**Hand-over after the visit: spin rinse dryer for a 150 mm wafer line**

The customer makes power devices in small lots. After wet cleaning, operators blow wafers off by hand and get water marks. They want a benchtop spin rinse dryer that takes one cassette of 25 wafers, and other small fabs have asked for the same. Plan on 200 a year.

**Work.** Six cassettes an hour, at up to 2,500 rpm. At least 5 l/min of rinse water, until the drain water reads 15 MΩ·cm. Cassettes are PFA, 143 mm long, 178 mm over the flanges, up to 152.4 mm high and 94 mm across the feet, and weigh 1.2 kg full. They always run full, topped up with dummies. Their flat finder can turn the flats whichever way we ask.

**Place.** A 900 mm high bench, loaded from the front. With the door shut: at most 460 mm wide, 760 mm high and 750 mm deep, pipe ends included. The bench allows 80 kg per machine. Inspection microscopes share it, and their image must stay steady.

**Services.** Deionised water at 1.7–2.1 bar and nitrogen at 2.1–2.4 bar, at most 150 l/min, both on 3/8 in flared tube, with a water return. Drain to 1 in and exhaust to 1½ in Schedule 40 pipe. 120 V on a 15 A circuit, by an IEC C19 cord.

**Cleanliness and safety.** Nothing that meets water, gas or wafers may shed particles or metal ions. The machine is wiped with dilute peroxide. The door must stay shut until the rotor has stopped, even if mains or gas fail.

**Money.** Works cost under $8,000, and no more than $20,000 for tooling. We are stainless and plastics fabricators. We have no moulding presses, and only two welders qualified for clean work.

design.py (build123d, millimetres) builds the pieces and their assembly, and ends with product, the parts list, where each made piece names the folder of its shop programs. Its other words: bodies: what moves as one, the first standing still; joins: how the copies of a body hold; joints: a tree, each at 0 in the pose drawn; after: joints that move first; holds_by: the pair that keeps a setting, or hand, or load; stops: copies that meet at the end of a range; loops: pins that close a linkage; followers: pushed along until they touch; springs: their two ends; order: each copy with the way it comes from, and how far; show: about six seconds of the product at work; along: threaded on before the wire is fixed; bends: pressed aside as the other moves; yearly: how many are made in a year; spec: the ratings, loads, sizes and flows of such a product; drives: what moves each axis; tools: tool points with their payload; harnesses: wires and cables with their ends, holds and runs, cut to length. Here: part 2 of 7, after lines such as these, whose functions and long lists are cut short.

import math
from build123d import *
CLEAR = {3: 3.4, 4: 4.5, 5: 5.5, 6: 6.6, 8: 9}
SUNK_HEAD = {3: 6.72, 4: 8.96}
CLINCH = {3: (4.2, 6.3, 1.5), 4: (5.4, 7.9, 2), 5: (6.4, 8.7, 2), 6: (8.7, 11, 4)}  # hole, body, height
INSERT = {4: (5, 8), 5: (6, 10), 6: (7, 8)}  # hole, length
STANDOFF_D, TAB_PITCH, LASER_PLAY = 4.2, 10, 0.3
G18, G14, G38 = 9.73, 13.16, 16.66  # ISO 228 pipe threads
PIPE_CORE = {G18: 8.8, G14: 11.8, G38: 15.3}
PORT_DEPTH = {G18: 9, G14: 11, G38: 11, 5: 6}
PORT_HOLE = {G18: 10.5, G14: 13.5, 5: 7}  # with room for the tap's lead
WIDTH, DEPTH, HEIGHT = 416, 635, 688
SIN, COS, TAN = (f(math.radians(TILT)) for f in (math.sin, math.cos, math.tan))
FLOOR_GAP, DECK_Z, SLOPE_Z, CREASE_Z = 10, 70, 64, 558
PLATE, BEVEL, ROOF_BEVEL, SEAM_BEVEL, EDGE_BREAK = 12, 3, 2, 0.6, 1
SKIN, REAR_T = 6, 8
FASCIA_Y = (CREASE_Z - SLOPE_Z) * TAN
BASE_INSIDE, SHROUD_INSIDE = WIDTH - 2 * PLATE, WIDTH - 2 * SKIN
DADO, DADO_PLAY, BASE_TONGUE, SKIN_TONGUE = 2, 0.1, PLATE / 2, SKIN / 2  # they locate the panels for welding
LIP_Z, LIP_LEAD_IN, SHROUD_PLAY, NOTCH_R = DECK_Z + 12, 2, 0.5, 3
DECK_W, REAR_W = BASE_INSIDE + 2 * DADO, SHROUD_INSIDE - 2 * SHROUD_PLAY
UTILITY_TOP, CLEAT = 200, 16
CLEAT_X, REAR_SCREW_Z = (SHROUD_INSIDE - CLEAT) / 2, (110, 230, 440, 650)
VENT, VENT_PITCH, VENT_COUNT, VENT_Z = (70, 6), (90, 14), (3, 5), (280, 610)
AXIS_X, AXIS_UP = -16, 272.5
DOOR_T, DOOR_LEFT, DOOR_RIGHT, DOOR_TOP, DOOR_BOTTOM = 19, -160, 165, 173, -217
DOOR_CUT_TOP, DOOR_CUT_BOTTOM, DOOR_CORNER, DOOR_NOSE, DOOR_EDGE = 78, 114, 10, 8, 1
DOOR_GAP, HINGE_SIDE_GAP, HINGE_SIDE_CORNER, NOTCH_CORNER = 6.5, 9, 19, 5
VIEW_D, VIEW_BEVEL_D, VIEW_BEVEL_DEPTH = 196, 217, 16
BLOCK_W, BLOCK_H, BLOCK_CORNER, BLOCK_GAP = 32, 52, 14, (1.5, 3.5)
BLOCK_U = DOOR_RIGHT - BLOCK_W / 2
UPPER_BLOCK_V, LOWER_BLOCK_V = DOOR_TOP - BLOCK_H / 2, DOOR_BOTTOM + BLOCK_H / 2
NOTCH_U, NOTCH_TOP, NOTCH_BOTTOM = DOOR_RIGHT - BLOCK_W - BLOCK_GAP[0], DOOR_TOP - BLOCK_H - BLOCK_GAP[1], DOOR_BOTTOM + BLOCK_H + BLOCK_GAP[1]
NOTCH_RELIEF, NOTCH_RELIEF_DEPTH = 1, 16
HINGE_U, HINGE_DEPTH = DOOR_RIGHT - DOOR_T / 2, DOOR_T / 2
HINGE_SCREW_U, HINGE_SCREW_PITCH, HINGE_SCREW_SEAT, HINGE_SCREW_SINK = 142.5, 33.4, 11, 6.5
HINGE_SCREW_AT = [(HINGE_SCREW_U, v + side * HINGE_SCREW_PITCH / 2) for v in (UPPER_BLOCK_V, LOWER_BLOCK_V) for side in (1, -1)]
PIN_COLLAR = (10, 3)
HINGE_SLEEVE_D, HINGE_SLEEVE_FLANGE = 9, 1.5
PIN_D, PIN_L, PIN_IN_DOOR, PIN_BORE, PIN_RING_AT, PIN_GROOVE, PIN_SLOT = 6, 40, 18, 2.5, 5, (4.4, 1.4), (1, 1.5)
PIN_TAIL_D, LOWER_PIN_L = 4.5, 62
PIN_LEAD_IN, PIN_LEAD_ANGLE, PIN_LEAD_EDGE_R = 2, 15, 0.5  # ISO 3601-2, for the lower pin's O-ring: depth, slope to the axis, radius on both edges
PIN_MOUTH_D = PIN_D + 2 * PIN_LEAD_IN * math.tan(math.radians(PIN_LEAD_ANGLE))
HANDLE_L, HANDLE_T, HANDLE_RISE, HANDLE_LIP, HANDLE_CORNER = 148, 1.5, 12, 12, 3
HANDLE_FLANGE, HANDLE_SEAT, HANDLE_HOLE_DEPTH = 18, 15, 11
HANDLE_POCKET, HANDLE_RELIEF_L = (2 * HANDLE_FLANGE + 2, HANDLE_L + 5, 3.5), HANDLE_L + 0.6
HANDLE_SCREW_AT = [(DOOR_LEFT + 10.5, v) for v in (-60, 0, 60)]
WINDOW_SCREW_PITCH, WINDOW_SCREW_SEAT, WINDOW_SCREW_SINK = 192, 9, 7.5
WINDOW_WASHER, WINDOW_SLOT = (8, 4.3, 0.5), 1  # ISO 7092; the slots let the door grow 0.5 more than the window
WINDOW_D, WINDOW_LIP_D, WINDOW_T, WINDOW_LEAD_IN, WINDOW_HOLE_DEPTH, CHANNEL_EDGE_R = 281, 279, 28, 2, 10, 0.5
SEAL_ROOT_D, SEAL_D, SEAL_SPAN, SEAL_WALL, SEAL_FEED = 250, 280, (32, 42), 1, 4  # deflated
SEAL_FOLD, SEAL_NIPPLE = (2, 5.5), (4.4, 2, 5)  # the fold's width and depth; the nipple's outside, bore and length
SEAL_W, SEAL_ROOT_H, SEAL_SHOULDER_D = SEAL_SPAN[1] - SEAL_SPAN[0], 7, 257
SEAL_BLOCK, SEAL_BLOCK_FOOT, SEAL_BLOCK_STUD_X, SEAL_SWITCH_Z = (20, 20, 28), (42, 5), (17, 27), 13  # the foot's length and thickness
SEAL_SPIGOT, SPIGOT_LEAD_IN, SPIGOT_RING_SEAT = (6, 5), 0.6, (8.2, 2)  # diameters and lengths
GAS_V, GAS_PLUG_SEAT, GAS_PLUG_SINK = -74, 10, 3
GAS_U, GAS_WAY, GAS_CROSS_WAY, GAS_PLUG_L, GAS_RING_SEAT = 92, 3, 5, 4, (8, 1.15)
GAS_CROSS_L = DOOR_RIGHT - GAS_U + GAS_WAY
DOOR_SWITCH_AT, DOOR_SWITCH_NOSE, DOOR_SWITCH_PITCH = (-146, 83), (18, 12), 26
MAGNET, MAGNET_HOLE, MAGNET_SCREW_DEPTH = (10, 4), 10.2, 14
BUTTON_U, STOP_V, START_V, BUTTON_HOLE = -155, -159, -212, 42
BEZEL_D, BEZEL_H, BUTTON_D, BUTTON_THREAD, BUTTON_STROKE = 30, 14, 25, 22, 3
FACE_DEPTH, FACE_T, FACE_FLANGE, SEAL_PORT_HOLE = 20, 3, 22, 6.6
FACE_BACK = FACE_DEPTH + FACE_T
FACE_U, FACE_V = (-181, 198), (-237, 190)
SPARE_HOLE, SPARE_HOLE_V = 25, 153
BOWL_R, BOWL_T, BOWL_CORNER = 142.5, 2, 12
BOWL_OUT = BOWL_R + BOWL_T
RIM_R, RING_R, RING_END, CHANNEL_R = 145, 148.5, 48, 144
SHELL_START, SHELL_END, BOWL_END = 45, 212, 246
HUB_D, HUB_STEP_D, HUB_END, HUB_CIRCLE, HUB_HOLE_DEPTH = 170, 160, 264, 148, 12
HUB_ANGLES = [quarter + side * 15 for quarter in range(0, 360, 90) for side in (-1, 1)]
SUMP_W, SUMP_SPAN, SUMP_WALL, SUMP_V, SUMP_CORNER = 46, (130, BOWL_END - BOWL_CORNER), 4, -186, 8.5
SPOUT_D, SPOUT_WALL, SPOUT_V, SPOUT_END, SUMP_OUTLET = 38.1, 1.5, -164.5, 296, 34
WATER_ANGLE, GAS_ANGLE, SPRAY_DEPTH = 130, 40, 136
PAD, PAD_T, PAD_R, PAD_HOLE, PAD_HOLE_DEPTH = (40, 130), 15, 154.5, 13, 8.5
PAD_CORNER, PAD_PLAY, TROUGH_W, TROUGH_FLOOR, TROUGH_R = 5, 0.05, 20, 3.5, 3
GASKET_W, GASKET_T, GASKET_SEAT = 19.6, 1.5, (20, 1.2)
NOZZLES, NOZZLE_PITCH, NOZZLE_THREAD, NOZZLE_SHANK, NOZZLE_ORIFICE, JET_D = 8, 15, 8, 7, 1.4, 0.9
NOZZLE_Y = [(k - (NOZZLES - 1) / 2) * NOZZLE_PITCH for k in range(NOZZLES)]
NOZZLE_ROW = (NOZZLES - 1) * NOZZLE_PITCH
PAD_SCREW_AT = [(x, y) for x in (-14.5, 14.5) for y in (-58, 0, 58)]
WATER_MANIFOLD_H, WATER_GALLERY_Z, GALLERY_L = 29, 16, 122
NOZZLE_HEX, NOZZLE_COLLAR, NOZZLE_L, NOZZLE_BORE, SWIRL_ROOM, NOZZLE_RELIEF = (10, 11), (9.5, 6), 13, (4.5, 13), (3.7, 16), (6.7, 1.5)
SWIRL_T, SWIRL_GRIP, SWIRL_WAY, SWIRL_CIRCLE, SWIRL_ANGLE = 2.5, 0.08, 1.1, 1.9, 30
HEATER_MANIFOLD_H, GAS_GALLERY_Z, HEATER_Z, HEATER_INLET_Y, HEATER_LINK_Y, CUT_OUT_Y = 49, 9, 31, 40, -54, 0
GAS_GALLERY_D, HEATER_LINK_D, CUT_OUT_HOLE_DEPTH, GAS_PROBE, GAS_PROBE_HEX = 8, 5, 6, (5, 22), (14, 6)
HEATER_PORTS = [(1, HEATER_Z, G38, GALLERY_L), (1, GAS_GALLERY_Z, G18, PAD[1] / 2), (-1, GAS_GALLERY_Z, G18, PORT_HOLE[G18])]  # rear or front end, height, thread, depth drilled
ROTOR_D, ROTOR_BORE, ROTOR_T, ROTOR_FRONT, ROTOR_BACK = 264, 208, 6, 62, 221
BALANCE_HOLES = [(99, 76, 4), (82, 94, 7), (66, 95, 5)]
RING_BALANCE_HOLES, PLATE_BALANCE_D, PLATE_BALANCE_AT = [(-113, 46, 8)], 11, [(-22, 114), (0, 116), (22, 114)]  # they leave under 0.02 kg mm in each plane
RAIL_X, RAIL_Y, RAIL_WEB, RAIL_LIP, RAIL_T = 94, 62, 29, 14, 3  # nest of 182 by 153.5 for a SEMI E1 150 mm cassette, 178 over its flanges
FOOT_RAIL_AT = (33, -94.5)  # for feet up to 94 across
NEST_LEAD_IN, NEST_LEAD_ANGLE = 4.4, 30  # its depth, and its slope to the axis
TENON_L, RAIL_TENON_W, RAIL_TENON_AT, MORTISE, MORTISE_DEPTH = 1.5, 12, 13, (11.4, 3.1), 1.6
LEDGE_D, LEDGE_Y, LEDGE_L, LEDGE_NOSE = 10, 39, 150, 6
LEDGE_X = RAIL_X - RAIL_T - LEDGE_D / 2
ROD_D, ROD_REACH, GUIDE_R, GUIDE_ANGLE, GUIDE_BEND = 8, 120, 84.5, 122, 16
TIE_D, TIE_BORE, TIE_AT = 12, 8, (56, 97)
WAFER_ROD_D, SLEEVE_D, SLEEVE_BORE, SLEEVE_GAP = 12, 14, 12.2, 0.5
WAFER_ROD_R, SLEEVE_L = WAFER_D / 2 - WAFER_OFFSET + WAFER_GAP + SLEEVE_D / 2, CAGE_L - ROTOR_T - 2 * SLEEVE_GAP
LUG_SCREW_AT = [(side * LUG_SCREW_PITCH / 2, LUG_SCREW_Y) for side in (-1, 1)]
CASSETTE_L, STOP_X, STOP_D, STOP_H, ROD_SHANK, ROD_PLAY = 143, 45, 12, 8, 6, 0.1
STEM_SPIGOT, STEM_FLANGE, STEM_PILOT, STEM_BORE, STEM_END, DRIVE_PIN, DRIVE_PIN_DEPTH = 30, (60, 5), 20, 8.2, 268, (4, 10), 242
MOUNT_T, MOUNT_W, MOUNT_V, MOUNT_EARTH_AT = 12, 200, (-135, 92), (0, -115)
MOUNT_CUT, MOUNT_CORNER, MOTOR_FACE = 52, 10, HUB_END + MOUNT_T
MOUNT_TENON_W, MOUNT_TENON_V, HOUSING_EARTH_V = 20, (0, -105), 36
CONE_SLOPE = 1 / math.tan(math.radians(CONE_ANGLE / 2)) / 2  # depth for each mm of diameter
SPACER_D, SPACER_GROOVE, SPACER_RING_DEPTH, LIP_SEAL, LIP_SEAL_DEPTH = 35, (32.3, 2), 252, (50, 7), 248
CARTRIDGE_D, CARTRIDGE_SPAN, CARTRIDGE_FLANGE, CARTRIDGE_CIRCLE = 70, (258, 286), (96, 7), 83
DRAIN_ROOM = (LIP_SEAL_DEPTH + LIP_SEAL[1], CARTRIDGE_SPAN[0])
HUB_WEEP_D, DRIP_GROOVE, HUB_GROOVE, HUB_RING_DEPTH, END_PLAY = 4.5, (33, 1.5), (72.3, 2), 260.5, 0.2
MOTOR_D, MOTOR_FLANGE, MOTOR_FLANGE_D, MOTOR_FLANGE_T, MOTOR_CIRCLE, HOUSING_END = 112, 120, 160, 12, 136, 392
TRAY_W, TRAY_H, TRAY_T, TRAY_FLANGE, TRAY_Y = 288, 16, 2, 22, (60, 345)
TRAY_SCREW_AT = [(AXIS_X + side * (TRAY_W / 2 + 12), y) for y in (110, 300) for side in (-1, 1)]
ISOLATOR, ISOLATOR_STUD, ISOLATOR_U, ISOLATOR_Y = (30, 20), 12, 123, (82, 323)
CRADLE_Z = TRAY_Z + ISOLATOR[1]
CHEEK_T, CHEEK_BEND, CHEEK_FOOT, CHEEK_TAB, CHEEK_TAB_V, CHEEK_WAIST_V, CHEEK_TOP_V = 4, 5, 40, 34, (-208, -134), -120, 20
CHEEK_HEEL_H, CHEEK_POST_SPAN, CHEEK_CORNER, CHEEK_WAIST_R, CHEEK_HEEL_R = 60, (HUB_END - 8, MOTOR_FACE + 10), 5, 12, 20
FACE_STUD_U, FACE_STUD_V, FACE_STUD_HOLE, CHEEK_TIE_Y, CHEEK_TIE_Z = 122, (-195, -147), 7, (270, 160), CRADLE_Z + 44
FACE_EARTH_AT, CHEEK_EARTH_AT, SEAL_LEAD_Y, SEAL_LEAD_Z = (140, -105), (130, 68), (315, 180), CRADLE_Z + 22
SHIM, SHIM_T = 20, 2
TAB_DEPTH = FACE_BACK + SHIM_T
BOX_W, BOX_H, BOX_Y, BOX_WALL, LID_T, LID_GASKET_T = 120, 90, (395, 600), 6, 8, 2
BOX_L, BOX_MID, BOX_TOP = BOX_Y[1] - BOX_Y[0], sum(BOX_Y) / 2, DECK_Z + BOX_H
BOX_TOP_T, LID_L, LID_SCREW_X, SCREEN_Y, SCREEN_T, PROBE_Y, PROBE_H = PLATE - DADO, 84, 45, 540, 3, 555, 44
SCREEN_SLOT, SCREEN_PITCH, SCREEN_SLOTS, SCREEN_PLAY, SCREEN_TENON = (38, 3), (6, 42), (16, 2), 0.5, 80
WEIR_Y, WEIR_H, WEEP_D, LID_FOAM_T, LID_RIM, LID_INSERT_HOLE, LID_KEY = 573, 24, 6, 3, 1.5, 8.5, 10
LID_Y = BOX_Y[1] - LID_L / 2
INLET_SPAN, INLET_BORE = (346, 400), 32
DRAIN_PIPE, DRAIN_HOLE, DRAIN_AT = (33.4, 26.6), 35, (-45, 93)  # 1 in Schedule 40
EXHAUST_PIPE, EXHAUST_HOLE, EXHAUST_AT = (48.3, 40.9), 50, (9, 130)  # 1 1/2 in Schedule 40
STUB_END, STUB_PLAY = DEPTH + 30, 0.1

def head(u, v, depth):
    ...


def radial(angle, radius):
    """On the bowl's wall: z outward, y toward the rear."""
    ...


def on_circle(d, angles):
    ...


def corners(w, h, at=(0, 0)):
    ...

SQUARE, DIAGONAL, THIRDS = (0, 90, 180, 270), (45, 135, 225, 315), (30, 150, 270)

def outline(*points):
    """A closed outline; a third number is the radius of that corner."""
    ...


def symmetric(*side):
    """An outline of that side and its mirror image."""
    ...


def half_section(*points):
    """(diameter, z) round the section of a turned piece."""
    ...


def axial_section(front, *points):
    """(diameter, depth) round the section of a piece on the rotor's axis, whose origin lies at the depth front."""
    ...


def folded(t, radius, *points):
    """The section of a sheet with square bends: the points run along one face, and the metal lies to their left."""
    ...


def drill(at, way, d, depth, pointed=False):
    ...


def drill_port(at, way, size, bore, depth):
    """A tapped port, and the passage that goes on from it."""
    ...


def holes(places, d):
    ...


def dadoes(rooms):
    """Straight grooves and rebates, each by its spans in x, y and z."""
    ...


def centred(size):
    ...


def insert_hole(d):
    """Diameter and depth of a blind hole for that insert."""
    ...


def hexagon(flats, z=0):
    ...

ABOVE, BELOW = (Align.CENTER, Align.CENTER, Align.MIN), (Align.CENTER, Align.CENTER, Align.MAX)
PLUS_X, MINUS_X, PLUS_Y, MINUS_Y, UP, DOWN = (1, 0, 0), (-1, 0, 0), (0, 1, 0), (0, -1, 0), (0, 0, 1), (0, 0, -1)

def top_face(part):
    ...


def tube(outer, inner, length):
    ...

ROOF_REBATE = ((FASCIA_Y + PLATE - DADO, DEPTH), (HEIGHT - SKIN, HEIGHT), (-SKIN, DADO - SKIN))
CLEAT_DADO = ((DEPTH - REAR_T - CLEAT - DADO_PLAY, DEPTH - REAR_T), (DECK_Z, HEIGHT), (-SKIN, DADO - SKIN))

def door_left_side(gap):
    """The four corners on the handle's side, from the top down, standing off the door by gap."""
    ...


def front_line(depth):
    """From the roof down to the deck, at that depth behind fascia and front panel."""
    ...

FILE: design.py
def make_right_side():
    with BuildPart() as part:
        extrude(outline(*front_line(PLATE), (DEPTH, DECK_Z), (DEPTH, HEIGHT)), -SKIN)
        chamfer(top_face(part).edges().sort_by(Axis.Y)[-1], ROOF_BEVEL)
        chamfer(top_face(part).edges().sort_by(Axis.Y)[0], SEAM_BEVEL)
        extrude(Plane.XY.offset(-SKIN) * outline(*front_line(PLATE - DADO), *front_line(PLATE)[::-1]), SKIN_TONGUE)
        dadoes([ROOF_REBATE, CLEAT_DADO])
    return part.part


def make_left_side():
    return mirror(make_right_side(), Plane.YZ)


def make_top():
    with BuildPart() as part:
        Box(SHROUD_INSIDE + 2 * DADO, DEPTH - FASCIA_Y - PLATE + DADO, SKIN, align=(Align.CENTER, Align.MAX, Align.MAX))
    return part.part


def make_cleat():
    """Welded into each rear corner of the shroud"""
    with BuildPart() as part:
        with Locations((0, 0, HEIGHT - SKIN)):
            Box(CLEAT + 2 * DADO, CLEAT, HEIGHT - SKIN - LIP_Z - 2 * SHROUD_PLAY, align=(Align.CENTER, Align.MAX, Align.MAX))
        for z in REAR_SCREW_Z:
            drill((0, 0, z), MINUS_Y, *insert_hole(4))
    return part.part


def make_rear_cover():
    """Room air enters by the lower vents and carries the heat out of the upper ones"""
    with BuildPart() as part:
        with BuildSketch():
            with Locations((0, (UTILITY_TOP + HEIGHT - SKIN) / 2)):
                Rectangle(REAR_W, HEIGHT - SKIN - UTILITY_TOP - 2 * SHROUD_PLAY)
            with Locations(*[(0, z) for z in VENT_Z]), GridLocations(*VENT_PITCH, *VENT_COUNT):
                SlotOverall(*VENT, mode=Mode.SUBTRACT)
        extrude(amount=-REAR_T)
        holes([(side * CLEAT_X, z) for side in (-1, 1) for z in REAR_SCREW_Z[1:]], CLEAR[4])
    return part.part


# ---------------------------------------------------------------- Drain box
def make_drain_box():
    """Floor and sides, bent hot from one sheet."""
    with BuildPart() as part:
        extrude(Plane.XZ * folded(BOX_WALL, BOX_WALL, (-BOX_W / 2, BOX_H), (-BOX_W / 2, 0), (BOX_W / 2, 0), (BOX_W / 2, BOX_H)), BOX_L / 2 - PLATE + DADO, both=True)
    return part.part


def box_rebates(span):
    """Round the spigot of an end wall, which holds the bent sheet's sides apart."""
    sides = [((side * BOX_W / 2, side * (BOX_W / 2 - BOX_WALL)), span, (-DADO, BOX_H)) for side in (-1, 1)]
    return [*sides, (centred(BOX_W), span, (-DADO, 2 * BOX_WALL))]


BOX_TONGUE_REBATE = (centred(BOX_W), (0, DADO), (BOX_H - DADO, BOX_H))
BOX_FRONT_REBATES, BOX_REAR_REBATES = box_rebates((PLATE - DADO, PLATE)), [*box_rebates((0, DADO)), BOX_TONGUE_REBATE]


def box_end(rebates):
    with BuildPart() as part:
        with Locations((0, 0, -DADO)):
            Box(BOX_W, PLATE, BOX_H + DADO, align=(Align.CENTER, Align.MIN, Align.MIN))
        dadoes(rebates)
    return part.part


def make_box_front():
    with BuildPart() as part:
        add(box_end(BOX_FRONT_REBATES))
        drill(head(0, SPOUT_V, INLET_SPAN[0]).position - Vector(AXIS_X, BOX_Y[0], DECK_Z), (0, COS, -SIN), SPOUT_D + STUB_PLAY, INLET_SPAN[1] - INLET_SPAN[0] + PLATE)
    return part.part


def make_box_rear():
    with BuildPart() as part:
        add(box_end(BOX_REAR_REBATES))
        for (x, z), (d, _) in ((DRAIN_AT, DRAIN_PIPE), (EXHAUST_AT, EXHAUST_PIPE)):
            drill((x - AXIS_X, 0, z - DECK_Z), PLUS_Y, d + STUB_PLAY, PLATE)
    return part.part


def make_weir():
    """Keeps the probe's cell under water during the rinse; the weep hole lets the pool down afterwards."""
    half = BOX_W / 2 - BOX_WALL
    with BuildPart() as part:
        extrude(outline((-half, WEIR_H), (-half, 0, BOX_WALL), (half, 0, BOX_WALL), (half, WEIR_H)), BOX_WALL)
        Hole(WEEP_D / 2)
    return part.part


def make_inlet_stub():
    return tube(SPOUT_D, INLET_BORE, INLET_SPAN[1] - INLET_SPAN[0])


def make_drain_stub():
    return tube(*DRAIN_PIPE, STUB_END - BOX_Y[1] + PLATE)


def make_exhaust_stub():
    return tube(*EXHAUST_PIPE, STUB_END - BOX_Y[1] + PLATE)


LID_SCREW_AT = [(x - LID_KEY * (x > 0 and y > 0), y) for x, y in corners(2 * LID_SCREW_X, LID_L - PLATE)]  # one is offset, so the lid fits only with the screen ahead of the probe
HATCH = (BOX_W - 2 * BOX_WALL, LID_L - 2 * PLATE, 4)
GASKET_POCKET = (BOX_W - 2 * LID_RIM, LID_L - 2 * LID_RIM, 7)
BOX_TOP_SPAN, SPIGOT_Z = [y - LID_Y for y in BOX_Y], (-DADO, 0)
BOX_TOP_REBATES = [*[((side * BOX_W / 2, side * HATCH[0] / 2), BOX_TOP_SPAN, SPIGOT_Z) for side in (-1, 1)],
                   *[(centred(BOX_W), span, SPIGOT_Z) for span in ((BOX_TOP_SPAN[0], BOX_TOP_SPAN[0] + PLATE), (-LID_L / 2, HATCH[1] / 2), (HATCH[1] / 2 + DADO, LID_L / 2))]]


def make_box_top():
    """Drops between the walls on a spigot, and into the rear wall on a tongue. The origin is in its hatch, which lies clear of the motor."""
    with BuildPart() as part:
        with BuildSketch(Plane.XY.offset(-DADO)):
            with Locations((0, BOX_MID - LID_Y)):
                Rectangle(BOX_W, BOX_L)
            RectangleRounded(*HATCH, mode=Mode.SUBTRACT)
        extrude(amount=PLATE)
        dadoes(BOX_TOP_REBATES)
        for x, y in LID_SCREW_AT:
            drill((x, y, BOX_TOP_T), DOWN, INSERT[4][0], LID_INSERT_HOLE)
    return part.part


def make_lid_gasket():
    """Closed-cell EPDM, squeezed by a third when the lid's rim stands on the box."""
    with BuildPart() as part:
        with BuildSketch():
            RectangleRounded(*[size - 1 for size in GASKET_POCKET])
            RectangleRounded(*HATCH, mode=Mode.SUBTRACT)
        extrude(amount=LID_FOAM_T)
        holes(LID_SCREW_AT, CLEAR[4])
    return part.part


def make_drain_lid():
    with BuildPart() as part:
        with Locations((0, 0, LID_T)):
            Box(BOX_W, LID_L, LID_T + LID_GASKET_T, align=BELOW)
        chamfer(top_face(part).edges(), EDGE_BREAK)
        with BuildSketch():
            RectangleRounded(*GASKET_POCKET)
        extrude(amount=-LID_GASKET_T, mode=Mode.SUBTRACT)
        holes(LID_SCREW_AT, CLEAR[4])
        holes([(DRAIN_AT[0] - AXIS_X, PROBE_Y - LID_Y)], G38)
        with BuildSketch(), Locations((0, SCREEN_Y - SCREEN_T / 2 - LID_Y)):
            SlotCenterToCenter(SCREEN_TENON, SCREEN_T)
        extrude(amount=DADO, mode=Mode.SUBTRACT)
    return part.part


def make_screen():
    """Hangs from the lid and holds back pieces of broken wafers."""
    half, drop = BOX_W / 2 - BOX_WALL - SCREEN_PLAY, BOX_H + BOX_TOP_T + LID_GASKET_T - BOX_WALL - 2 * SCREEN_PLAY
    with BuildPart() as part:
        with BuildSketch():
            add(symmetric((half, -drop, BOX_WALL), (half, 0), (SCREEN_TENON / 2, 0), (SCREEN_TENON / 2, DADO)))
            with Locations((0, -drop / 2 - 4)), GridLocations(*SCREEN_PITCH, *SCREEN_SLOTS):
                SlotOverall(*SCREEN_SLOT, rotation=90, mode=Mode.SUBTRACT)
        extrude(amount=SCREEN_T)
    return part.part


# ---------------------------------------------------------------- Tray and cradle
def make_tray():
    half, foot = TRAY_W / 2 - TRAY_T, TRAY_W / 2 + TRAY_FLANGE
    section = folded(TRAY_T, TRAY_T, (-foot, 0), (-half, 0), (-half, TRAY_H - TRAY_T), (half, TRAY_H - TRAY_T), (half, 0), (foot, 0))
    with BuildPart() as part:
        extrude(Plane.XZ.offset(-TRAY_Y[1]) * section, TRAY_Y[1] - TRAY_Y[0])
        holes([(x - AXIS_X, y) for x, y in TRAY_SCREW_AT], CLEAR[6])
        holes([(side * ISOLATOR_U, y) for side in (-1, 1) for y in ISOLATOR_Y], CLEAR[8])
    return part.part


def cheek():
    """Its foot stands on two isolators, its tab holds the face plate, and its tall end braces the motor mount, whose tenons it takes."""
    def side_view(v, depth):
        at = head(0, v, depth).position
        return at.Y, at.Z - CRADLE_Z

    inner, bend = MOUNT_W / 2, CHEEK_T + CHEEK_BEND
    nose = side_view(CHEEK_WAIST_V, TAB_DEPTH + bend)
    web = outline((nose[0] - (nose[1] - bend) * TAN, bend), (TRAY_Y[1], bend), (TRAY_Y[1], CHEEK_HEEL_H, CHEEK_HEEL_R),
                  *[(*side_view(CHEEK_TOP_V, depth), CHEEK_CORNER) for depth in CHEEK_POST_SPAN[::-1]], (*side_view(CHEEK_WAIST_V, CHEEK_POST_SPAN[0]), CHEEK_WAIST_R), nose)
    foot = folded(CHEEK_T, CHEEK_BEND, (inner, bend + 1), (inner, 0), (inner + CHEEK_FOOT, 0))
    tab = folded(CHEEK_T, CHEEK_BEND, (inner + CHEEK_TAB, 0), (inner, 0), (inner, -bend - 1))
    tilted = Pos(-AXIS_X, 0, -CRADLE_Z) * head(0, 0, TAB_DEPTH)
    with BuildPart() as part:
        extrude(Plane.YZ.offset(inner) * web, CHEEK_T)
        extrude(Plane.XZ.offset(-TRAY_Y[1]) * foot, TRAY_Y[1] - TRAY_Y[0])
        extrude(tilted * (Plane.XZ.offset(-CHEEK_TAB_V[1]) * tab), CHEEK_TAB_V[1] - CHEEK_TAB_V[0])
        for y in ISOLATOR_Y:
            drill((ISOLATOR_U, y, 0), UP, CLEAR[8], CHEEK_T)
        for v in FACE_STUD_V:
            drill((tilted * Pos(FACE_STUD_U, v)).position, (0, COS, -SIN), FACE_STUD_HOLE, CHEEK_T)
        with Locations(*[tilted * Pos(inner, v, TAB_DEPTH - HUB_END - MOUNT_T / 2) for v in MOUNT_TENON_V]):
            Box(2 * CHEEK_T, MOUNT_TENON_W + LASER_PLAY, MOUNT_T + LASER_PLAY, mode=Mode.SUBTRACT)
    return part.part


def make_right_cheek():
    with BuildPart() as part:
        add(cheek())
        drill((MOUNT_W / 2, *CHEEK_EARTH_AT), PLUS_X, 5, CHEEK_T)
    return part.part


def make_left_cheek():
    return mirror(cheek(), Plane.YZ)


def make_motor_mount():
    half, (low, high) = MOUNT_W / 2, MOUNT_V
    side = [(half, low), (half, high - MOUNT_CUT, MOUNT_CORNER), (half - MOUNT_CUT, high, MOUNT_CORNER)]
    with BuildPart() as part:
        extrude(symmetric(*side), -MOUNT_T)
        with Locations(*[(0, v) for v in MOUNT_TENON_V]):
            Box(MOUNT_W + 2 * CHEEK_T, MOUNT_TENON_W, MOUNT_T, align=BELOW)
        Hole(CARTRIDGE_FLANGE[0] / 2 + 0.5)
        holes(on_circle(HUB_CIRCLE, HUB_ANGLES), CLEAR[6])
        holes(on_circle(MOTOR_CIRCLE, DIAGONAL), 8)
        holes([MOUNT_EARTH_AT], 5)
    return part.part


def make_face_shim():
    """Slid in once the hub is screwed to the mount. It is cut from the sheet, 0.5 to 3.5 thick, that fills the gap which the two weldments leave."""
    with BuildPart() as part:
        with BuildSketch():
            RectangleRounded(SHIM, SHIM, 2)
            with Locations((-SHIM / 2, 0)):
                SlotCenterToCenter(SHIM, FACE_STUD_HOLE, mode=Mode.SUBTRACT)
        extrude(amount=-SHIM_T)
    return part.part


# ---------------------------------------------------------------- Face plate and bowl
FACE_STUD_AT = [(side * FACE_STUD_U, v) for side in (-1, 1) for v in FACE_STUD_V]
SEAL_STUD_AT = [(HINGE_U + x, LOWER_BLOCK_V) for x in SEAL_BLOCK_STUD_X]
SWITCH_STUD_AT = [(DOOR_SWITCH_AT[0], DOOR_SWITCH_AT[1] + side * DOOR_SWITCH_PITCH / 2) for side in (-1, 1)]


def make_face_plate():
    """Carries the hinges, the buttons and the door switch."""
    (left, right), (low, high), bend = FACE_U, FACE_V, 2 * FACE_T
    with BuildPart() as part:
        extrude(Plane.XZ.offset(bend - high) * folded(FACE_T, FACE_T, (right, -FACE_FLANGE), (right, 0), (left, 0), (left, -FACE_FLANGE)), high - low - 2 * bend)
        extrude(Plane.YZ.offset(left + bend) * folded(FACE_T, FACE_T, (high, -FACE_FLANGE), (high, 0), (low, 0), (low, -FACE_FLANGE)), right - left - 2 * bend)
        Hole(RIM_R + LASER_PLAY / 2)
        holes(HINGE_SCREW_AT, CLINCH[6][0])
        holes([(HINGE_U, LOWER_BLOCK_V)], SEAL_PORT_HOLE)
        holes([(BUTTON_U, STOP_V), (BUTTON_U, START_V)], BUTTON_THREAD + LASER_PLAY)
        holes([(BUTTON_U, SPARE_HOLE_V)], SPARE_HOLE)
        holes(FACE_STUD_AT, 6)
        holes(SEAL_STUD_AT, 4)
        holes(SWITCH_STUD_AT, 3)
        holes([FACE_EARTH_AT], 5)
        with Locations(DOOR_SWITCH_AT):
            Box(*DOOR_SWITCH_NOSE, FACE_T, align=BELOW, mode=Mode.SUBTRACT)
    return part.part


def make_bowl_ring():
    """The door shuts on its rim; the inflated seal swells into its channel and locks the door"""
    bore, channel, socket, (start, end) = 2 * BOWL_R, 2 * CHANNEL_R, 2 * BOWL_OUT + 0.2, SEAL_SPAN
    with BuildPart() as part:
        revolve(axial_section(DOOR_T, (bore + 1, DOOR_T), (2 * RIM_R, DOOR_T), (2 * RIM_R, FACE_BACK), (2 * RING_R, FACE_BACK), (2 * RING_R, RING_END), (socket, RING_END),
                              (socket, SHELL_START), (bore, SHELL_START), (bore, end + 2), (channel, end - 1), (channel, start + 1), (bore, start - 2), (bore, DOOR_T + 1)), Axis.Z)
    return part.part


def sump_slot(depth):
    """The opening in the bowl's floor, for a piece whose origin lies at that depth."""
    with BuildSketch(Plane.XZ) as sketch, Locations((0, depth - sum(SUMP_SPAN) / 2)):
        RectangleRounded(SUMP_W - 2 * SUMP_WALL, SUMP_SPAN[1] - SUMP_SPAN[0] - 2 * SUMP_WALL, SUMP_CORNER)
    return sketch.sketch


def pad_window(angle):
    """The opening in the shell that a manifold pad fills."""
    with BuildSketch(Plane(Pos(0, 0, SHELL_START - SPRAY_DEPTH) * radial(angle, BOWL_OUT))) as sketch:
        RectangleRounded(*[size + 2 * PAD_PLAY for size in PAD], PAD_CORNER)
    return sketch.sketch


def make_bowl_shell():
    with BuildPart() as part:
        Cylinder(BOWL_OUT, SHELL_END - SHELL_START, align=BELOW)
        Hole(BOWL_R)
        extrude(sump_slot(SHELL_START), BOWL_OUT + 1, mode=Mode.SUBTRACT)
        for angle in (WATER_ANGLE, GAS_ANGLE):
            extrude(pad_window(angle), -PAD_T, mode=Mode.SUBTRACT)
    return part.part


def make_bowl_back():
    """A spun dish, butt-welded to the shell."""
    with BuildPart() as part:
        revolve(Plane.XZ * folded(BOWL_T, BOWL_CORNER, (BOWL_R, 0), (BOWL_R, SHELL_END - BOWL_END), (HUB_STEP_D / 2 + 0.1, SHELL_END - BOWL_END)), Axis.Z)
        extrude(sump_slot(SHELL_END), BOWL_OUT + 1, mode=Mode.SUBTRACT)
    return part.part


def make_bowl_hub():
    """Holds the lip seal, and is centred by the ferrofluid cartridge, on which an O-ring seals. What passes the lip leaves the room between them by the weep hole"""
    step, throat, ledge = BOWL_END + BOWL_T, SPACER_D + 3, DRAIN_ROOM[0]
    with BuildPart() as part:
        revolve(axial_section(BOWL_END, (throat, BOWL_END), (HUB_STEP_D, BOWL_END), (HUB_STEP_D, step), (HUB_D, step), (HUB_D, HUB_END), (CARTRIDGE_D + 2, HUB_END),
                              (CARTRIDGE_D, HUB_END - 1), (CARTRIDGE_D, ledge), (LIP_SEAL[0] + 1, ledge), (LIP_SEAL[0], ledge - 1),
                              (LIP_SEAL[0], LIP_SEAL_DEPTH), (throat, LIP_SEAL_DEPTH)), Axis.Z)
        with Locations((0, 0, BOWL_END - HUB_RING_DEPTH)):
            Cylinder(HUB_GROOVE[0] / 2, HUB_GROOVE[1], mode=Mode.SUBTRACT)
        drill((0, -HUB_D / 2, BOWL_END - sum(DRAIN_ROOM) / 2), PLUS_Y, HUB_WEEP_D, (HUB_D - CARTRIDGE_D) / 2 + 1, pointed=True)
        for x, y in on_circle(HUB_CIRCLE, HUB_ANGLES):
            drill((x, y, BOWL_END - HUB_END), UP, 6, HUB_HOLE_DEPTH)
    return part.part


def make_sump():
    """A trough under the bowl's low rear end"""
    length = SUMP_SPAN[1] - SUMP_SPAN[0]
    with BuildPart() as part:
        with BuildSketch():
            Rectangle(SUMP_W, -SUMP_V, align=(Align.CENTER, Align.MAX))
            Circle(BOWL_OUT, mode=Mode.SUBTRACT)
        extrude(amount=-length)
        extrude(sump_slot(SUMP_SPAN[0]), -SUMP_V - SUMP_WALL, mode=Mode.SUBTRACT)
        drill((0, SPOUT_V, -length), UP, SUMP_OUTLET, 14)
    return part.part


def make_spout():
    """Leads water and gas from the sump to the drain box"""
    return tube(SPOUT_D, SPOUT_D - 2 * SPOUT_WALL, SPOUT_END - SUMP_SPAN[1])


def make_manifold_pad():
    """Let into the shell and butt-welded right through, flush inside, so no lap opens to the bowl. The nozzles stand free in its trough, which drains downward.
    The manifold is screwed down on its face, in blind holes, and squeezes the gasket in its pocket by a fifth"""
    with BuildPart() as part:
        with BuildSketch():
            RectangleRounded(*PAD, PAD_CORNER)
        extrude(amount=-PAD_T)
        with BuildSketch(Plane.XY.offset(-TROUGH_FLOOR)):
            SlotCenterToCenter(NOZZLE_ROW, TROUGH_W, rotation=90)
        extrude(amount=-PAD_T, mode=Mode.SUBTRACT)
        fillet(part.edges().group_by(Axis.Z)[-2], TROUGH_R)
        with Locations((0, 0, -PAD_R)):
            Cylinder(BOWL_R, PAD[1], rotation=(90, 0, 0), mode=Mode.SUBTRACT)
        holes([(0, y) for y in NOZZLE_Y], PAD_HOLE)
        with BuildSketch():
            SlotCenterToCenter(NOZZLE_ROW, GASKET_SEAT[0], rotation=90)
        extrude(amount=-GASKET_SEAT[1], mode=Mode.SUBTRACT)
        with Locations(*PAD_SCREW_AT):
            Hole(2, PAD_HOLE_DEPTH)
    return part.part


def make_manifold_gasket():
    """Seals a manifold to its pad round every port"""
    with BuildPart() as part:
        with BuildSketch():
            SlotCenterToCenter(NOZZLE_ROW, GASKET_W, rotation=90)
        extrude(amount=GASKET_T)
        holes([(0, y) for y in NOZZLE_Y], PAD_HOLE)
    return part.part


def make_water_manifold():
    """One gallery, fed from its low rear end, serves the eight nozzles"""
    with BuildPart() as part:
        Box(*PAD, WATER_MANIFOLD_H, align=ABOVE)
        chamfer(top_face(part).edges(), EDGE_BREAK)
        holes(PAD_SCREW_AT, CLEAR[4])
        drill((0, PAD[1] / 2, WATER_GALLERY_Z), MINUS_Y, PIPE_CORE[G14], GALLERY_L)
        drill((0, PAD[1] / 2, WATER_GALLERY_Z), MINUS_Y, G14, PORT_DEPTH[G14])
        for y in NOZZLE_Y:
            drill((0, y, 0), UP, NOZZLE_THREAD, WATER_GALLERY_Z)
    return part.part


def make_nozzle():
    """Eight cones of about 50 degrees pass 6.4 l/min with 1.9 bar at the machine's inlet"""
    (flats, high), (bore, deep), (neck, relief), tip = NOZZLE_HEX, NOZZLE_BORE, NOZZLE_RELIEF, -NOZZLE_L
    ledge, room, floor, (collar, reach) = NOZZLE_SHANK - deep, SWIRL_ROOM[0], NOZZLE_SHANK - SWIRL_ROOM[1], NOZZLE_COLLAR
    with BuildPart() as part:
        extrude(hexagon(flats, -reach), reach - high)
        revolve(half_section((0, NOZZLE_SHANK), (NOZZLE_THREAD - 1.2, NOZZLE_SHANK), (NOZZLE_THREAD, NOZZLE_SHANK - 0.6), (NOZZLE_THREAD, relief), (neck, relief), (neck, 0), (collar, 0),
                             (collar, tip + 1), (collar - 2, tip), (0, tip)), Axis.Z)
        revolve(half_section((0, NOZZLE_SHANK), (bore, NOZZLE_SHANK), (bore, ledge), (room, ledge), (room, floor), (NOZZLE_ORIFICE, floor - CONE_SLOPE * (room - NOZZLE_ORIFICE)),
                             (NOZZLE_ORIFICE, tip + 1), (NOZZLE_ORIFICE + 2, tip), (0, tip)), Axis.Z, mode=Mode.SUBTRACT)
    return part.part


SWIRL_WAYS = [Rot(0, 0, turn) * Pos(SWIRL_CIRCLE / 2, 0, SWIRL_T / 2) * Rot(SWIRL_ANGLE, 0, 0) for turn in (0, 180)]


def make_swirl_disc():
    """Its two slanted ways set the water turning; the flow presses it onto the nozzle's ledge"""
    with BuildPart() as part:
        Cylinder((NOZZLE_BORE[0] + SWIRL_GRIP) / 2, SWIRL_T, align=ABOVE)
        with Locations(*SWIRL_WAYS):
            Cylinder(SWIRL_WAY / 2, 2 * SWIRL_T, mode=Mode.SUBTRACT)
    return part.part


def make_heater_manifold():
    """Gas runs forward along the cartridge, past the thermostat's probe, down a link and back to eight jets: 125 l/min with 2.2 bar at the machine's inlet"""
    rear = PAD[1] / 2
    with BuildPart() as part:
        Box(*PAD, HEATER_MANIFOLD_H, align=ABOVE)
        chamfer(top_face(part).edges(), EDGE_BREAK)
        holes(PAD_SCREW_AT, CLEAR[4])
        drill((0, -rear, GAS_GALLERY_Z), PLUS_Y, GAS_GALLERY_D, rear)
        for end, z, port, depth in HEATER_PORTS:
            drill((0, end * rear, z), (0, -end, 0), PIPE_CORE[port], depth, pointed=True)
            drill((0, end * rear, z), (0, -end, 0), port, PORT_DEPTH[port])
        drill((0, HEATER_INLET_Y, HEATER_MANIFOLD_H), DOWN, G14, HEATER_MANIFOLD_H - HEATER_Z)
        drill((0, HEATER_LINK_Y, HEATER_MANIFOLD_H), DOWN, HEATER_LINK_D, HEATER_MANIFOLD_H - GAS_GALLERY_Z)
        drill((0, HEATER_LINK_Y, HEATER_MANIFOLD_H), DOWN, G18, HEATER_MANIFOLD_H - HEATER_Z)
        drill((0, CUT_OUT_Y, HEATER_MANIFOLD_H), DOWN, 4, CUT_OUT_HOLE_DEPTH)
        for y in NOZZLE_Y:
            drill((0, y, 0), UP, JET_D, GAS_GALLERY_Z)
    return part.part


# ---------------------------------------------------------------- Door
def door_plan():
    return outline(*door_left_side(0), (NOTCH_U, DOOR_BOTTOM), (NOTCH_U, NOTCH_BOTTOM, NOTCH_CORNER), (DOOR_RIGHT, NOTCH_BOTTOM), (DOOR_RIGHT, NOTCH_TOP),
                   (NOTCH_U, NOTCH_TOP, NOTCH_CORNER), (NOTCH_U, DOOR_TOP))

def notch_reliefs():
    """Behind the door's face the notches stand further back, so that they swing past the front edges of the hinge blocks"""
    w, h = 2 * (NOTCH_CORNER + NOTCH_RELIEF), DOOR_TOP - NOTCH_TOP + 2 * NOTCH_CORNER
    with BuildSketch() as sketch, Locations(*[(NOTCH_U + NOTCH_CORNER, v) for v in (NOTCH_TOP + h / 2, NOTCH_BOTTOM - h / 2)]):
        RectangleRounded(w, h, NOTCH_CORNER)
    return sketch.sketch


def window_slots():
    with BuildSketch() as sketch, PolarLocations(WINDOW_SCREW_PITCH / math.sqrt(2), 4, 45):
        SlotCenterToCenter(WINDOW_SLOT, CLEAR[4])
    return sketch.sketch


def lower_pin_hole():
    """Its mouth is flared for the pin's O-ring, which goes in with a film of PFPE grease"""
    with BuildPart() as part:
        revolve(half_section((0, -1), (PIN_MOUTH_D + 2, -1), (PIN_MOUTH_D + 2, 0), (PIN_MOUTH_D, 0, PIN_LEAD_EDGE_R), (PIN_D, PIN_LEAD_IN, PIN_LEAD_EDGE_R), (PIN_D, PIN_IN_DOOR),
                             (0, PIN_IN_DOOR)), Axis.Z)
    return part.part


def make_door():
    """Seal gas rises along the hinge axis, and crosses to the window through a drilling that is plugged at the edge."""
    section = outline((DOOR_LEFT - 1, 0), (DOOR_LEFT - 1, -DOOR_T), (DOOR_RIGHT, -DOOR_T, DOOR_NOSE), (DOOR_RIGHT, 0, DOOR_NOSE))
    pin_hole = lower_pin_hole()
    with BuildPart() as part:
        extrude(door_plan(), -DOOR_T)
        chamfer(top_face(part).edges(), DOOR_EDGE)
        extrude(Plane.XZ * section, -DOOR_BOTTOM + 1, both=True, mode=Mode.INTERSECT)
        revolve(half_section((0, 0), (VIEW_BEVEL_D, 0), (VIEW_D, -VIEW_BEVEL_DEPTH), (VIEW_D, -DOOR_T), (0, -DOOR_T)), Axis.Z, mode=Mode.SUBTRACT)
        with GridLocations(WINDOW_SCREW_PITCH, WINDOW_SCREW_PITCH, 2, 2):
            Hole(WINDOW_SCREW_SEAT / 2, WINDOW_SCREW_SINK)
        extrude(window_slots(), -DOOR_T, mode=Mode.SUBTRACT)
        extrude(Plane.XY.offset(-DOOR_T) * notch_reliefs(), NOTCH_RELIEF_DEPTH, mode=Mode.SUBTRACT)
        for d, depth in ((GAS_PLUG_SEAT, GAS_PLUG_SINK), (6, GAS_PLUG_SINK + GAS_PLUG_L + 2), (GAS_CROSS_WAY, GAS_CROSS_L)):
            drill((DOOR_RIGHT, GAS_V, -HINGE_DEPTH), MINUS_X, d, depth)
        # Pin holes, gas way, magnet pocket and the handle's seat
        drill((HINGE_U, NOTCH_TOP, -HINGE_DEPTH), MINUS_Y, PIN_D, PIN_IN_DOOR + 3)
        with Locations(Plane((HINGE_U, NOTCH_BOTTOM, -HINGE_DEPTH), z_dir=PLUS_Y)):
            add(pin_hole, mode=Mode.SUBTRACT)
        drill((HINGE_U, NOTCH_BOTTOM, -HINGE_DEPTH), PLUS_Y, GAS_WAY, GAS_V - NOTCH_BOTTOM)
        drill((GAS_U, GAS_V, -DOOR_T), UP, GAS_WAY, HINGE_DEPTH)
        for d, depth in ((MAGNET_HOLE, MAGNET[1]), (3, MAGNET_SCREW_DEPTH)):
            drill((*DOOR_SWITCH_AT, -DOOR_T), UP, d, depth)
        with BuildSketch(Plane.XY.offset(-HANDLE_SEAT)), Locations((DOOR_LEFT, 0)):
            RectangleRounded(*HANDLE_POCKET)
        extrude(amount=-DOOR_T, mode=Mode.SUBTRACT)
        with Locations(Pos(DOOR_LEFT, 0, -HANDLE_SEAT) * Rot(0, 45, 0)):
            Box(HANDLE_T, HANDLE_RELIEF_L, HANDLE_T, mode=Mode.SUBTRACT)
        with Locations((DOOR_LEFT, 0, -HANDLE_SEAT)), GridLocations(0, HANDLE_RELIEF_L, 1, 2):
            Cone(1, 0, 1, align=ABOVE, mode=Mode.SUBTRACT)
        for u, v in HANDLE_SCREW_AT:
            drill((u, v, -HANDLE_SEAT), UP, 4, HANDLE_HOLE_DEPTH)
    return part.part


def hinge_block(end):
    """end is 1 for the upper block, -1 for the lower."""
    w, h = BLOCK_W / 2, end * BLOCK_H / 2
    with BuildPart() as part:
        extrude(outline((-w, -h, 4), (w, -h), (w, h, BLOCK_CORNER), (-w, h, 2)), FACE_DEPTH, dir=DOWN)
        chamfer(top_face(part).edges(), DOOR_EDGE)
        extrude(Plane.XZ * outline((-w - 1, 0), (-w - 1, -FACE_DEPTH), (w, -FACE_DEPTH), (w, 0, DOOR_NOSE)), BLOCK_H, both=True, mode=Mode.INTERSECT)
        with Locations((HINGE_SCREW_U - BLOCK_U, 0)), GridLocations(0, HINGE_SCREW_PITCH, 1, 2):
            CounterBoreHole(HINGE_SLEEVE_D / 2, HINGE_SCREW_SEAT / 2, HINGE_SCREW_SINK + HINGE_SLEEVE_FLANGE)
    return part.part


def make_hinge_sleeve():
    """The screw's head bears on it alone, so no preload passes the plastic; its flange keeps the block down"""
    body, flange, length = HINGE_SLEEVE_D - 0.1, HINGE_SCREW_SEAT - 0.2, FACE_DEPTH - HINGE_SCREW_SINK
    with BuildPart() as part:
        Cylinder(body / 2, length, align=ABOVE)
        with Locations((0, 0, length)):
            Cylinder(flange / 2, HINGE_SLEEVE_FLANGE, align=BELOW)
        Hole(CLEAR[6] / 2)
    return part.part


def make_upper_hinge_block():
    with BuildPart() as part:
        add(hinge_block(1))
        drill((HINGE_U - BLOCK_U, -BLOCK_H / 2, -HINGE_DEPTH), PLUS_Y, PIN_D, PIN_L - PIN_IN_DOOR)
    return part.part


def make_lower_hinge_block():
    """Gas enters from behind, beside the pin's tail; with the shroud off and the plug out, an offset screwdriver reaches the pin's slot 11.5 up the hole."""
    with BuildPart() as part:
        add(hinge_block(-1))
        drill((HINGE_U - BLOCK_U, -BLOCK_H / 2, -HINGE_DEPTH), PLUS_Y, PIN_D, BLOCK_H)
        for d, depth in (SPIGOT_RING_SEAT, (SEAL_SPIGOT[0], SEAL_SPIGOT[1] + 0.5), (GAS_WAY, FACE_DEPTH - HINGE_DEPTH)):
            drill((HINGE_U - BLOCK_U, 0, -FACE_DEPTH), UP, d, depth)
    return part.part


def make_seal_block():
    """Takes the check fitting in its back and the pressure switch in its top, so the switch feels the gas that is trapped in the door seal, with no hose between.
    Its spigot passes the face plate and enters an O-ring in the lower hinge block"""
    (w, h, high), (length, thick), (spigot, reach) = SEAL_BLOCK, SEAL_BLOCK_FOOT, SEAL_SPIGOT
    with BuildPart() as part:
        Box(*SEAL_BLOCK, align=ABOVE)
        with Locations(((length - w) / 2, 0)):
            Box(length, h, thick, align=ABOVE)
        Cylinder((spigot - 0.1) / 2, FACE_T + reach, align=BELOW)
        chamfer(part.edges().sort_by(Axis.Z)[0], SPIGOT_LEAD_IN)
        holes([(x, 0) for x in SEAL_BLOCK_STUD_X], CLEAR[4])
        drill_port((0, 0, high), DOWN, 5, GAS_WAY, high + FACE_T + reach)
        drill((0, -h / 2, SEAL_SWITCH_Z), PLUS_Y, G18, PORT_HOLE[G18])
    return part.part


def make_upper_hinge_pin():
    """Pressed into its block up to the collar, which keeps the door down."""
    (collar, high), tip = PIN_COLLAR, -PIN_IN_DOOR - BLOCK_GAP[1]
    tight, journal = PIN_D + 0.08, PIN_D - 0.08
    with BuildPart() as part:
        revolve(half_section((0, tip), (journal - 1, tip), (journal, tip + 1), (journal, -high), (collar, -high), (collar, 0), (tight, 0), (tight, tip + PIN_L - 1),
                             (tight - 1, tip + PIN_L), (0, tip + PIN_L)), Axis.Z)
    return part.part


def make_lower_hinge_pin():
    """Hollow for the seal gas, which reaches its bore round the plain tail. The door stands on its tip, so its thread sets the door's height"""
    journal, (root, width) = PIN_D - 0.08, PIN_GROOVE
    groove = (width / 2 - PIN_RING_AT, -width / 2 - PIN_RING_AT)
    with BuildPart() as part:
        revolve(half_section((PIN_BORE, 0), (journal - 0.6, 0), (journal, -0.6), (journal, groove[0]), (root, groove[0]), (root, groove[1]), (journal, groove[1]), (journal, 1 - PIN_IN_DOOR),
                             (PIN_D, 1 - PIN_IN_DOOR), (PIN_D, 0.75 - PIN_L), (PIN_TAIL_D, -PIN_L), (PIN_TAIL_D, -LOWER_PIN_L), (PIN_BORE, -LOWER_PIN_L)), Axis.Z)
        with Locations((0, 0, -LOWER_PIN_L)):
            Box(PIN_SLOT[0], PIN_D, PIN_SLOT[1], align=ABOVE, mode=Mode.SUBTRACT)
    return part.part


def make_handle():
    """A strip round the door's edge."""
    back = -HANDLE_SEAT - HANDLE_T
    with BuildPart() as part:
        extrude(Plane.XZ * folded(HANDLE_T, HANDLE_T, (HANDLE_LIP - HANDLE_T, HANDLE_RISE), (-HANDLE_T, HANDLE_RISE), (-HANDLE_T, back), (HANDLE_FLANGE, back)), HANDLE_L / 2, both=True)
        fillet(part.edges().filter_by(Axis.Z).filter_by(lambda edge: edge.center().X > 1), HANDLE_CORNER)
        for u, v in HANDLE_SCREW_AT:
            drill((u - DOOR_LEFT, v, back), UP, CLEAR[4], HANDLE_T)
    return part.part


def make_window():
    """Enters the bowl's mouth."""
    (start, end), back = SEAL_SPAN, DOOR_T + WINDOW_T
    with BuildPart() as part:
        revolve(axial_section(DOOR_T, (0, DOOR_T), (WINDOW_D, DOOR_T), (WINDOW_D, start, CHANNEL_EDGE_R), (SEAL_ROOT_D, start), (SEAL_ROOT_D, end), (WINDOW_LIP_D, end, CHANNEL_EDGE_R),
                              (WINDOW_LIP_D, back - WINDOW_LEAD_IN), (WINDOW_LIP_D - 2 * WINDOW_LEAD_IN, back), (0, back)), Axis.Z)
        with GridLocations(WINDOW_SCREW_PITCH, WINDOW_SCREW_PITCH, 2, 2):
            Hole(2, WINDOW_HOLE_DEPTH)
        with Locations((GAS_U, GAS_V)):
            CounterBoreHole(GAS_WAY / 2, GAS_RING_SEAT[0] / 2, GAS_RING_SEAT[1], sum(SEAL_SPAN) / 2 - DOOR_T + 2)
        drill((GAS_U, GAS_V, DOOR_T - sum(SEAL_SPAN) / 2), (GAS_U, GAS_V, 0), SEAL_FEED, 16)
    return part.part


def seal_section(inset):
    """Two round lobes with the fold between them, so far inside the seal's skin."""
    (gap, deep), root = SEAL_FOLD, SEAL_ROOT_D / 2
    lobe, floor = (SEAL_W - gap) / 2, SEAL_D / 2 - deep + gap / 2
    with BuildSketch(Plane.XZ) as sketch:
        with Locations((root, 0)):
            Rectangle((SEAL_D - lobe) / 2 - root, SEAL_W - 2 * inset, align=(Align.MIN, Align.CENTER))
        with Locations((floor + deep / 2, 0)):
            SlotCenterToCenter(deep, gap + 2 * inset, mode=Mode.SUBTRACT)
        with Locations(((SEAL_D - lobe) / 2, 0)), GridLocations(0, gap + lobe, 1, 2):
            Circle(lobe / 2 - inset)
    return sketch.sketch


def make_door_seal():
    """A seamless cover, open toward its root. Gas rolls the fold in its crown out into the bowl's channel. The origin is in its middle plane"""
    with BuildPart() as part:
        revolve(seal_section(0), Axis.Z)
        revolve(seal_section(SEAL_WALL), Axis.Z, mode=Mode.SUBTRACT)
        Cylinder(SEAL_SHOULDER_D / 2, SEAL_W / 2, align=BELOW, mode=Mode.SUBTRACT)
    return part.part


def make_seal_root():
    """Its shoulder centres the cover, between whose flanks it is vulcanised in a flat hot press. Both seams lie deep in the window's channel, whose walls back them, so they are never peeled.
    Its nipple, along x, is squeezed into the window's feed hole"""
    d, bore, length = SEAL_NIPPLE
    tip = Plane((SEAL_ROOT_D / 2 - length, 0, 0), z_dir=PLUS_X)
    with BuildPart() as part:
        Cylinder(SEAL_ROOT_D / 2 + SEAL_ROOT_H, SEAL_W - 2 * SEAL_WALL)
        Cylinder(SEAL_SHOULDER_D / 2, SEAL_W / 2, align=BELOW)
        Hole(SEAL_ROOT_D / 2)
        with BuildSketch(tip):
            Circle(d / 2)
        extrude(amount=length + 1)
        drill(tip.origin, PLUS_X, bore, length + SEAL_ROOT_H + 1)
    return part.part


# ---------------------------------------------------------------- Rotor
# Empty, it is 10.4 kg mm heavy toward its open side, as much as a full cassette is the other way; the controller weighs it at each start, and won't run it without one.
GUIDE_ANGLES, TIES_AT = (90 + GUIDE_ANGLE, 90 - GUIDE_ANGLE), [(side * TIE_AT[0], TIE_AT[1]) for side in (1, -1)]
RAIL_HEELS = [Rot(0, over, 0) * heel for heel in (Pos(RAIL_X, RAIL_Y), Pos(FOOT_RAIL_AT) * Rot(0, 180, 0)) for over in (0, 180)]
ROD_HOLES = [(on_circle(2 * GUIDE_R, GUIDE_ANGLES), ROD_D + ROD_PLAY), ([(0, WAFER_ROD_R)], WAFER_ROD_D + ROD_PLAY),
             ([(side * x, y) for x, y in ((STOP_X, 0), (LEDGE_X, LEDGE_Y)) for side in (-1, 1)], ROD_SHANK + ROD_PLAY)]


def cassette_way():
    """Flush with the four rails, so that the cassette's flanges and feet meet no step"""
    return symmetric((FOOT_RAIL_AT[0] + RAIL_LIP + RAIL_T, FOOT_RAIL_AT[1], RAIL_T), (RAIL_X - RAIL_T, 0, RAIL_T), (RAIL_X - RAIL_T, RAIL_Y - RAIL_T, RAIL_T))


def ring_bore():
    """Round, but for the sill in front of the foot rails"""
    with BuildSketch() as sketch:
        Circle(ROTOR_BORE / 2)
        with Locations((0, FOOT_RAIL_AT[1])):
            Rectangle(ROTOR_BORE, ROTOR_BORE, align=(Align.CENTER, Align.MAX), mode=Mode.SUBTRACT)
    return sketch.sketch


def mortises():
    """For the tenons of the four rails"""
    with BuildSketch() as sketch, Locations(*[(heel * Pos(-RAIL_T / 2, -RAIL_TENON_AT)).position for heel in RAIL_HEELS]):
        SlotCenterToCenter(*MORTISE, rotation=90)
    return sketch.sketch


def make_rotor_ring():
    """It sits on the rails' tenons and the tie rods' ends. Its lead-in takes a cassette that is 2.5 off any way."""
    flare = NEST_LEAD_IN * math.tan(math.radians(NEST_LEAD_ANGLE))
    mouth = offset(cassette_way(), flare)
    with BuildPart() as part:
        Cylinder(ROTOR_D / 2, ROTOR_T, align=BELOW)
        extrude(ring_bore(), -ROTOR_T, mode=Mode.SUBTRACT)
        chamfer(top_face(part).edges(), EDGE_BREAK)
        extrude(cassette_way(), -ROTOR_T, mode=Mode.SUBTRACT)
        extrude(mouth, -NEST_LEAD_IN, taper=NEST_LEAD_ANGLE, mode=Mode.SUBTRACT)
        extrude(Plane.XY.offset(-ROTOR_T) * mortises(), MORTISE_DEPTH, mode=Mode.SUBTRACT)
        for x, y in TIES_AT:
            drill((x, y, -ROTOR_T), UP, TIE_D + ROD_PLAY, TENON_L)
        for x, y, d in BALANCE_HOLES + RING_BALANCE_HOLES:
            holes([(x, y)], d)
        with Locations(*LUG_SCREW_AT):
            CounterSinkHole(CLEAR[4] / 2, SUNK_HEAD[4] / 2, counter_sink_angle=90)
    return part.part


def make_rotor_plate():
    """Rails, rods, ledges, stops and stem are welded into its seats and holes"""
    with BuildPart() as part:
        Cylinder(ROTOR_D / 2, ROTOR_T, align=BELOW)
        chamfer(top_face(part).edges(), EDGE_BREAK)
        Hole(STEM_SPIGOT / 2)
        for places, d in ROD_HOLES:
            holes(places, d)
        extrude(mortises(), -MORTISE_DEPTH, mode=Mode.SUBTRACT)
        for x, y in TIES_AT:
            drill((x, y, 0), DOWN, TIE_D + ROD_PLAY, TENON_L)
        holes(PLATE_BALANCE_AT, PLATE_BALANCE_D)
    return part.part
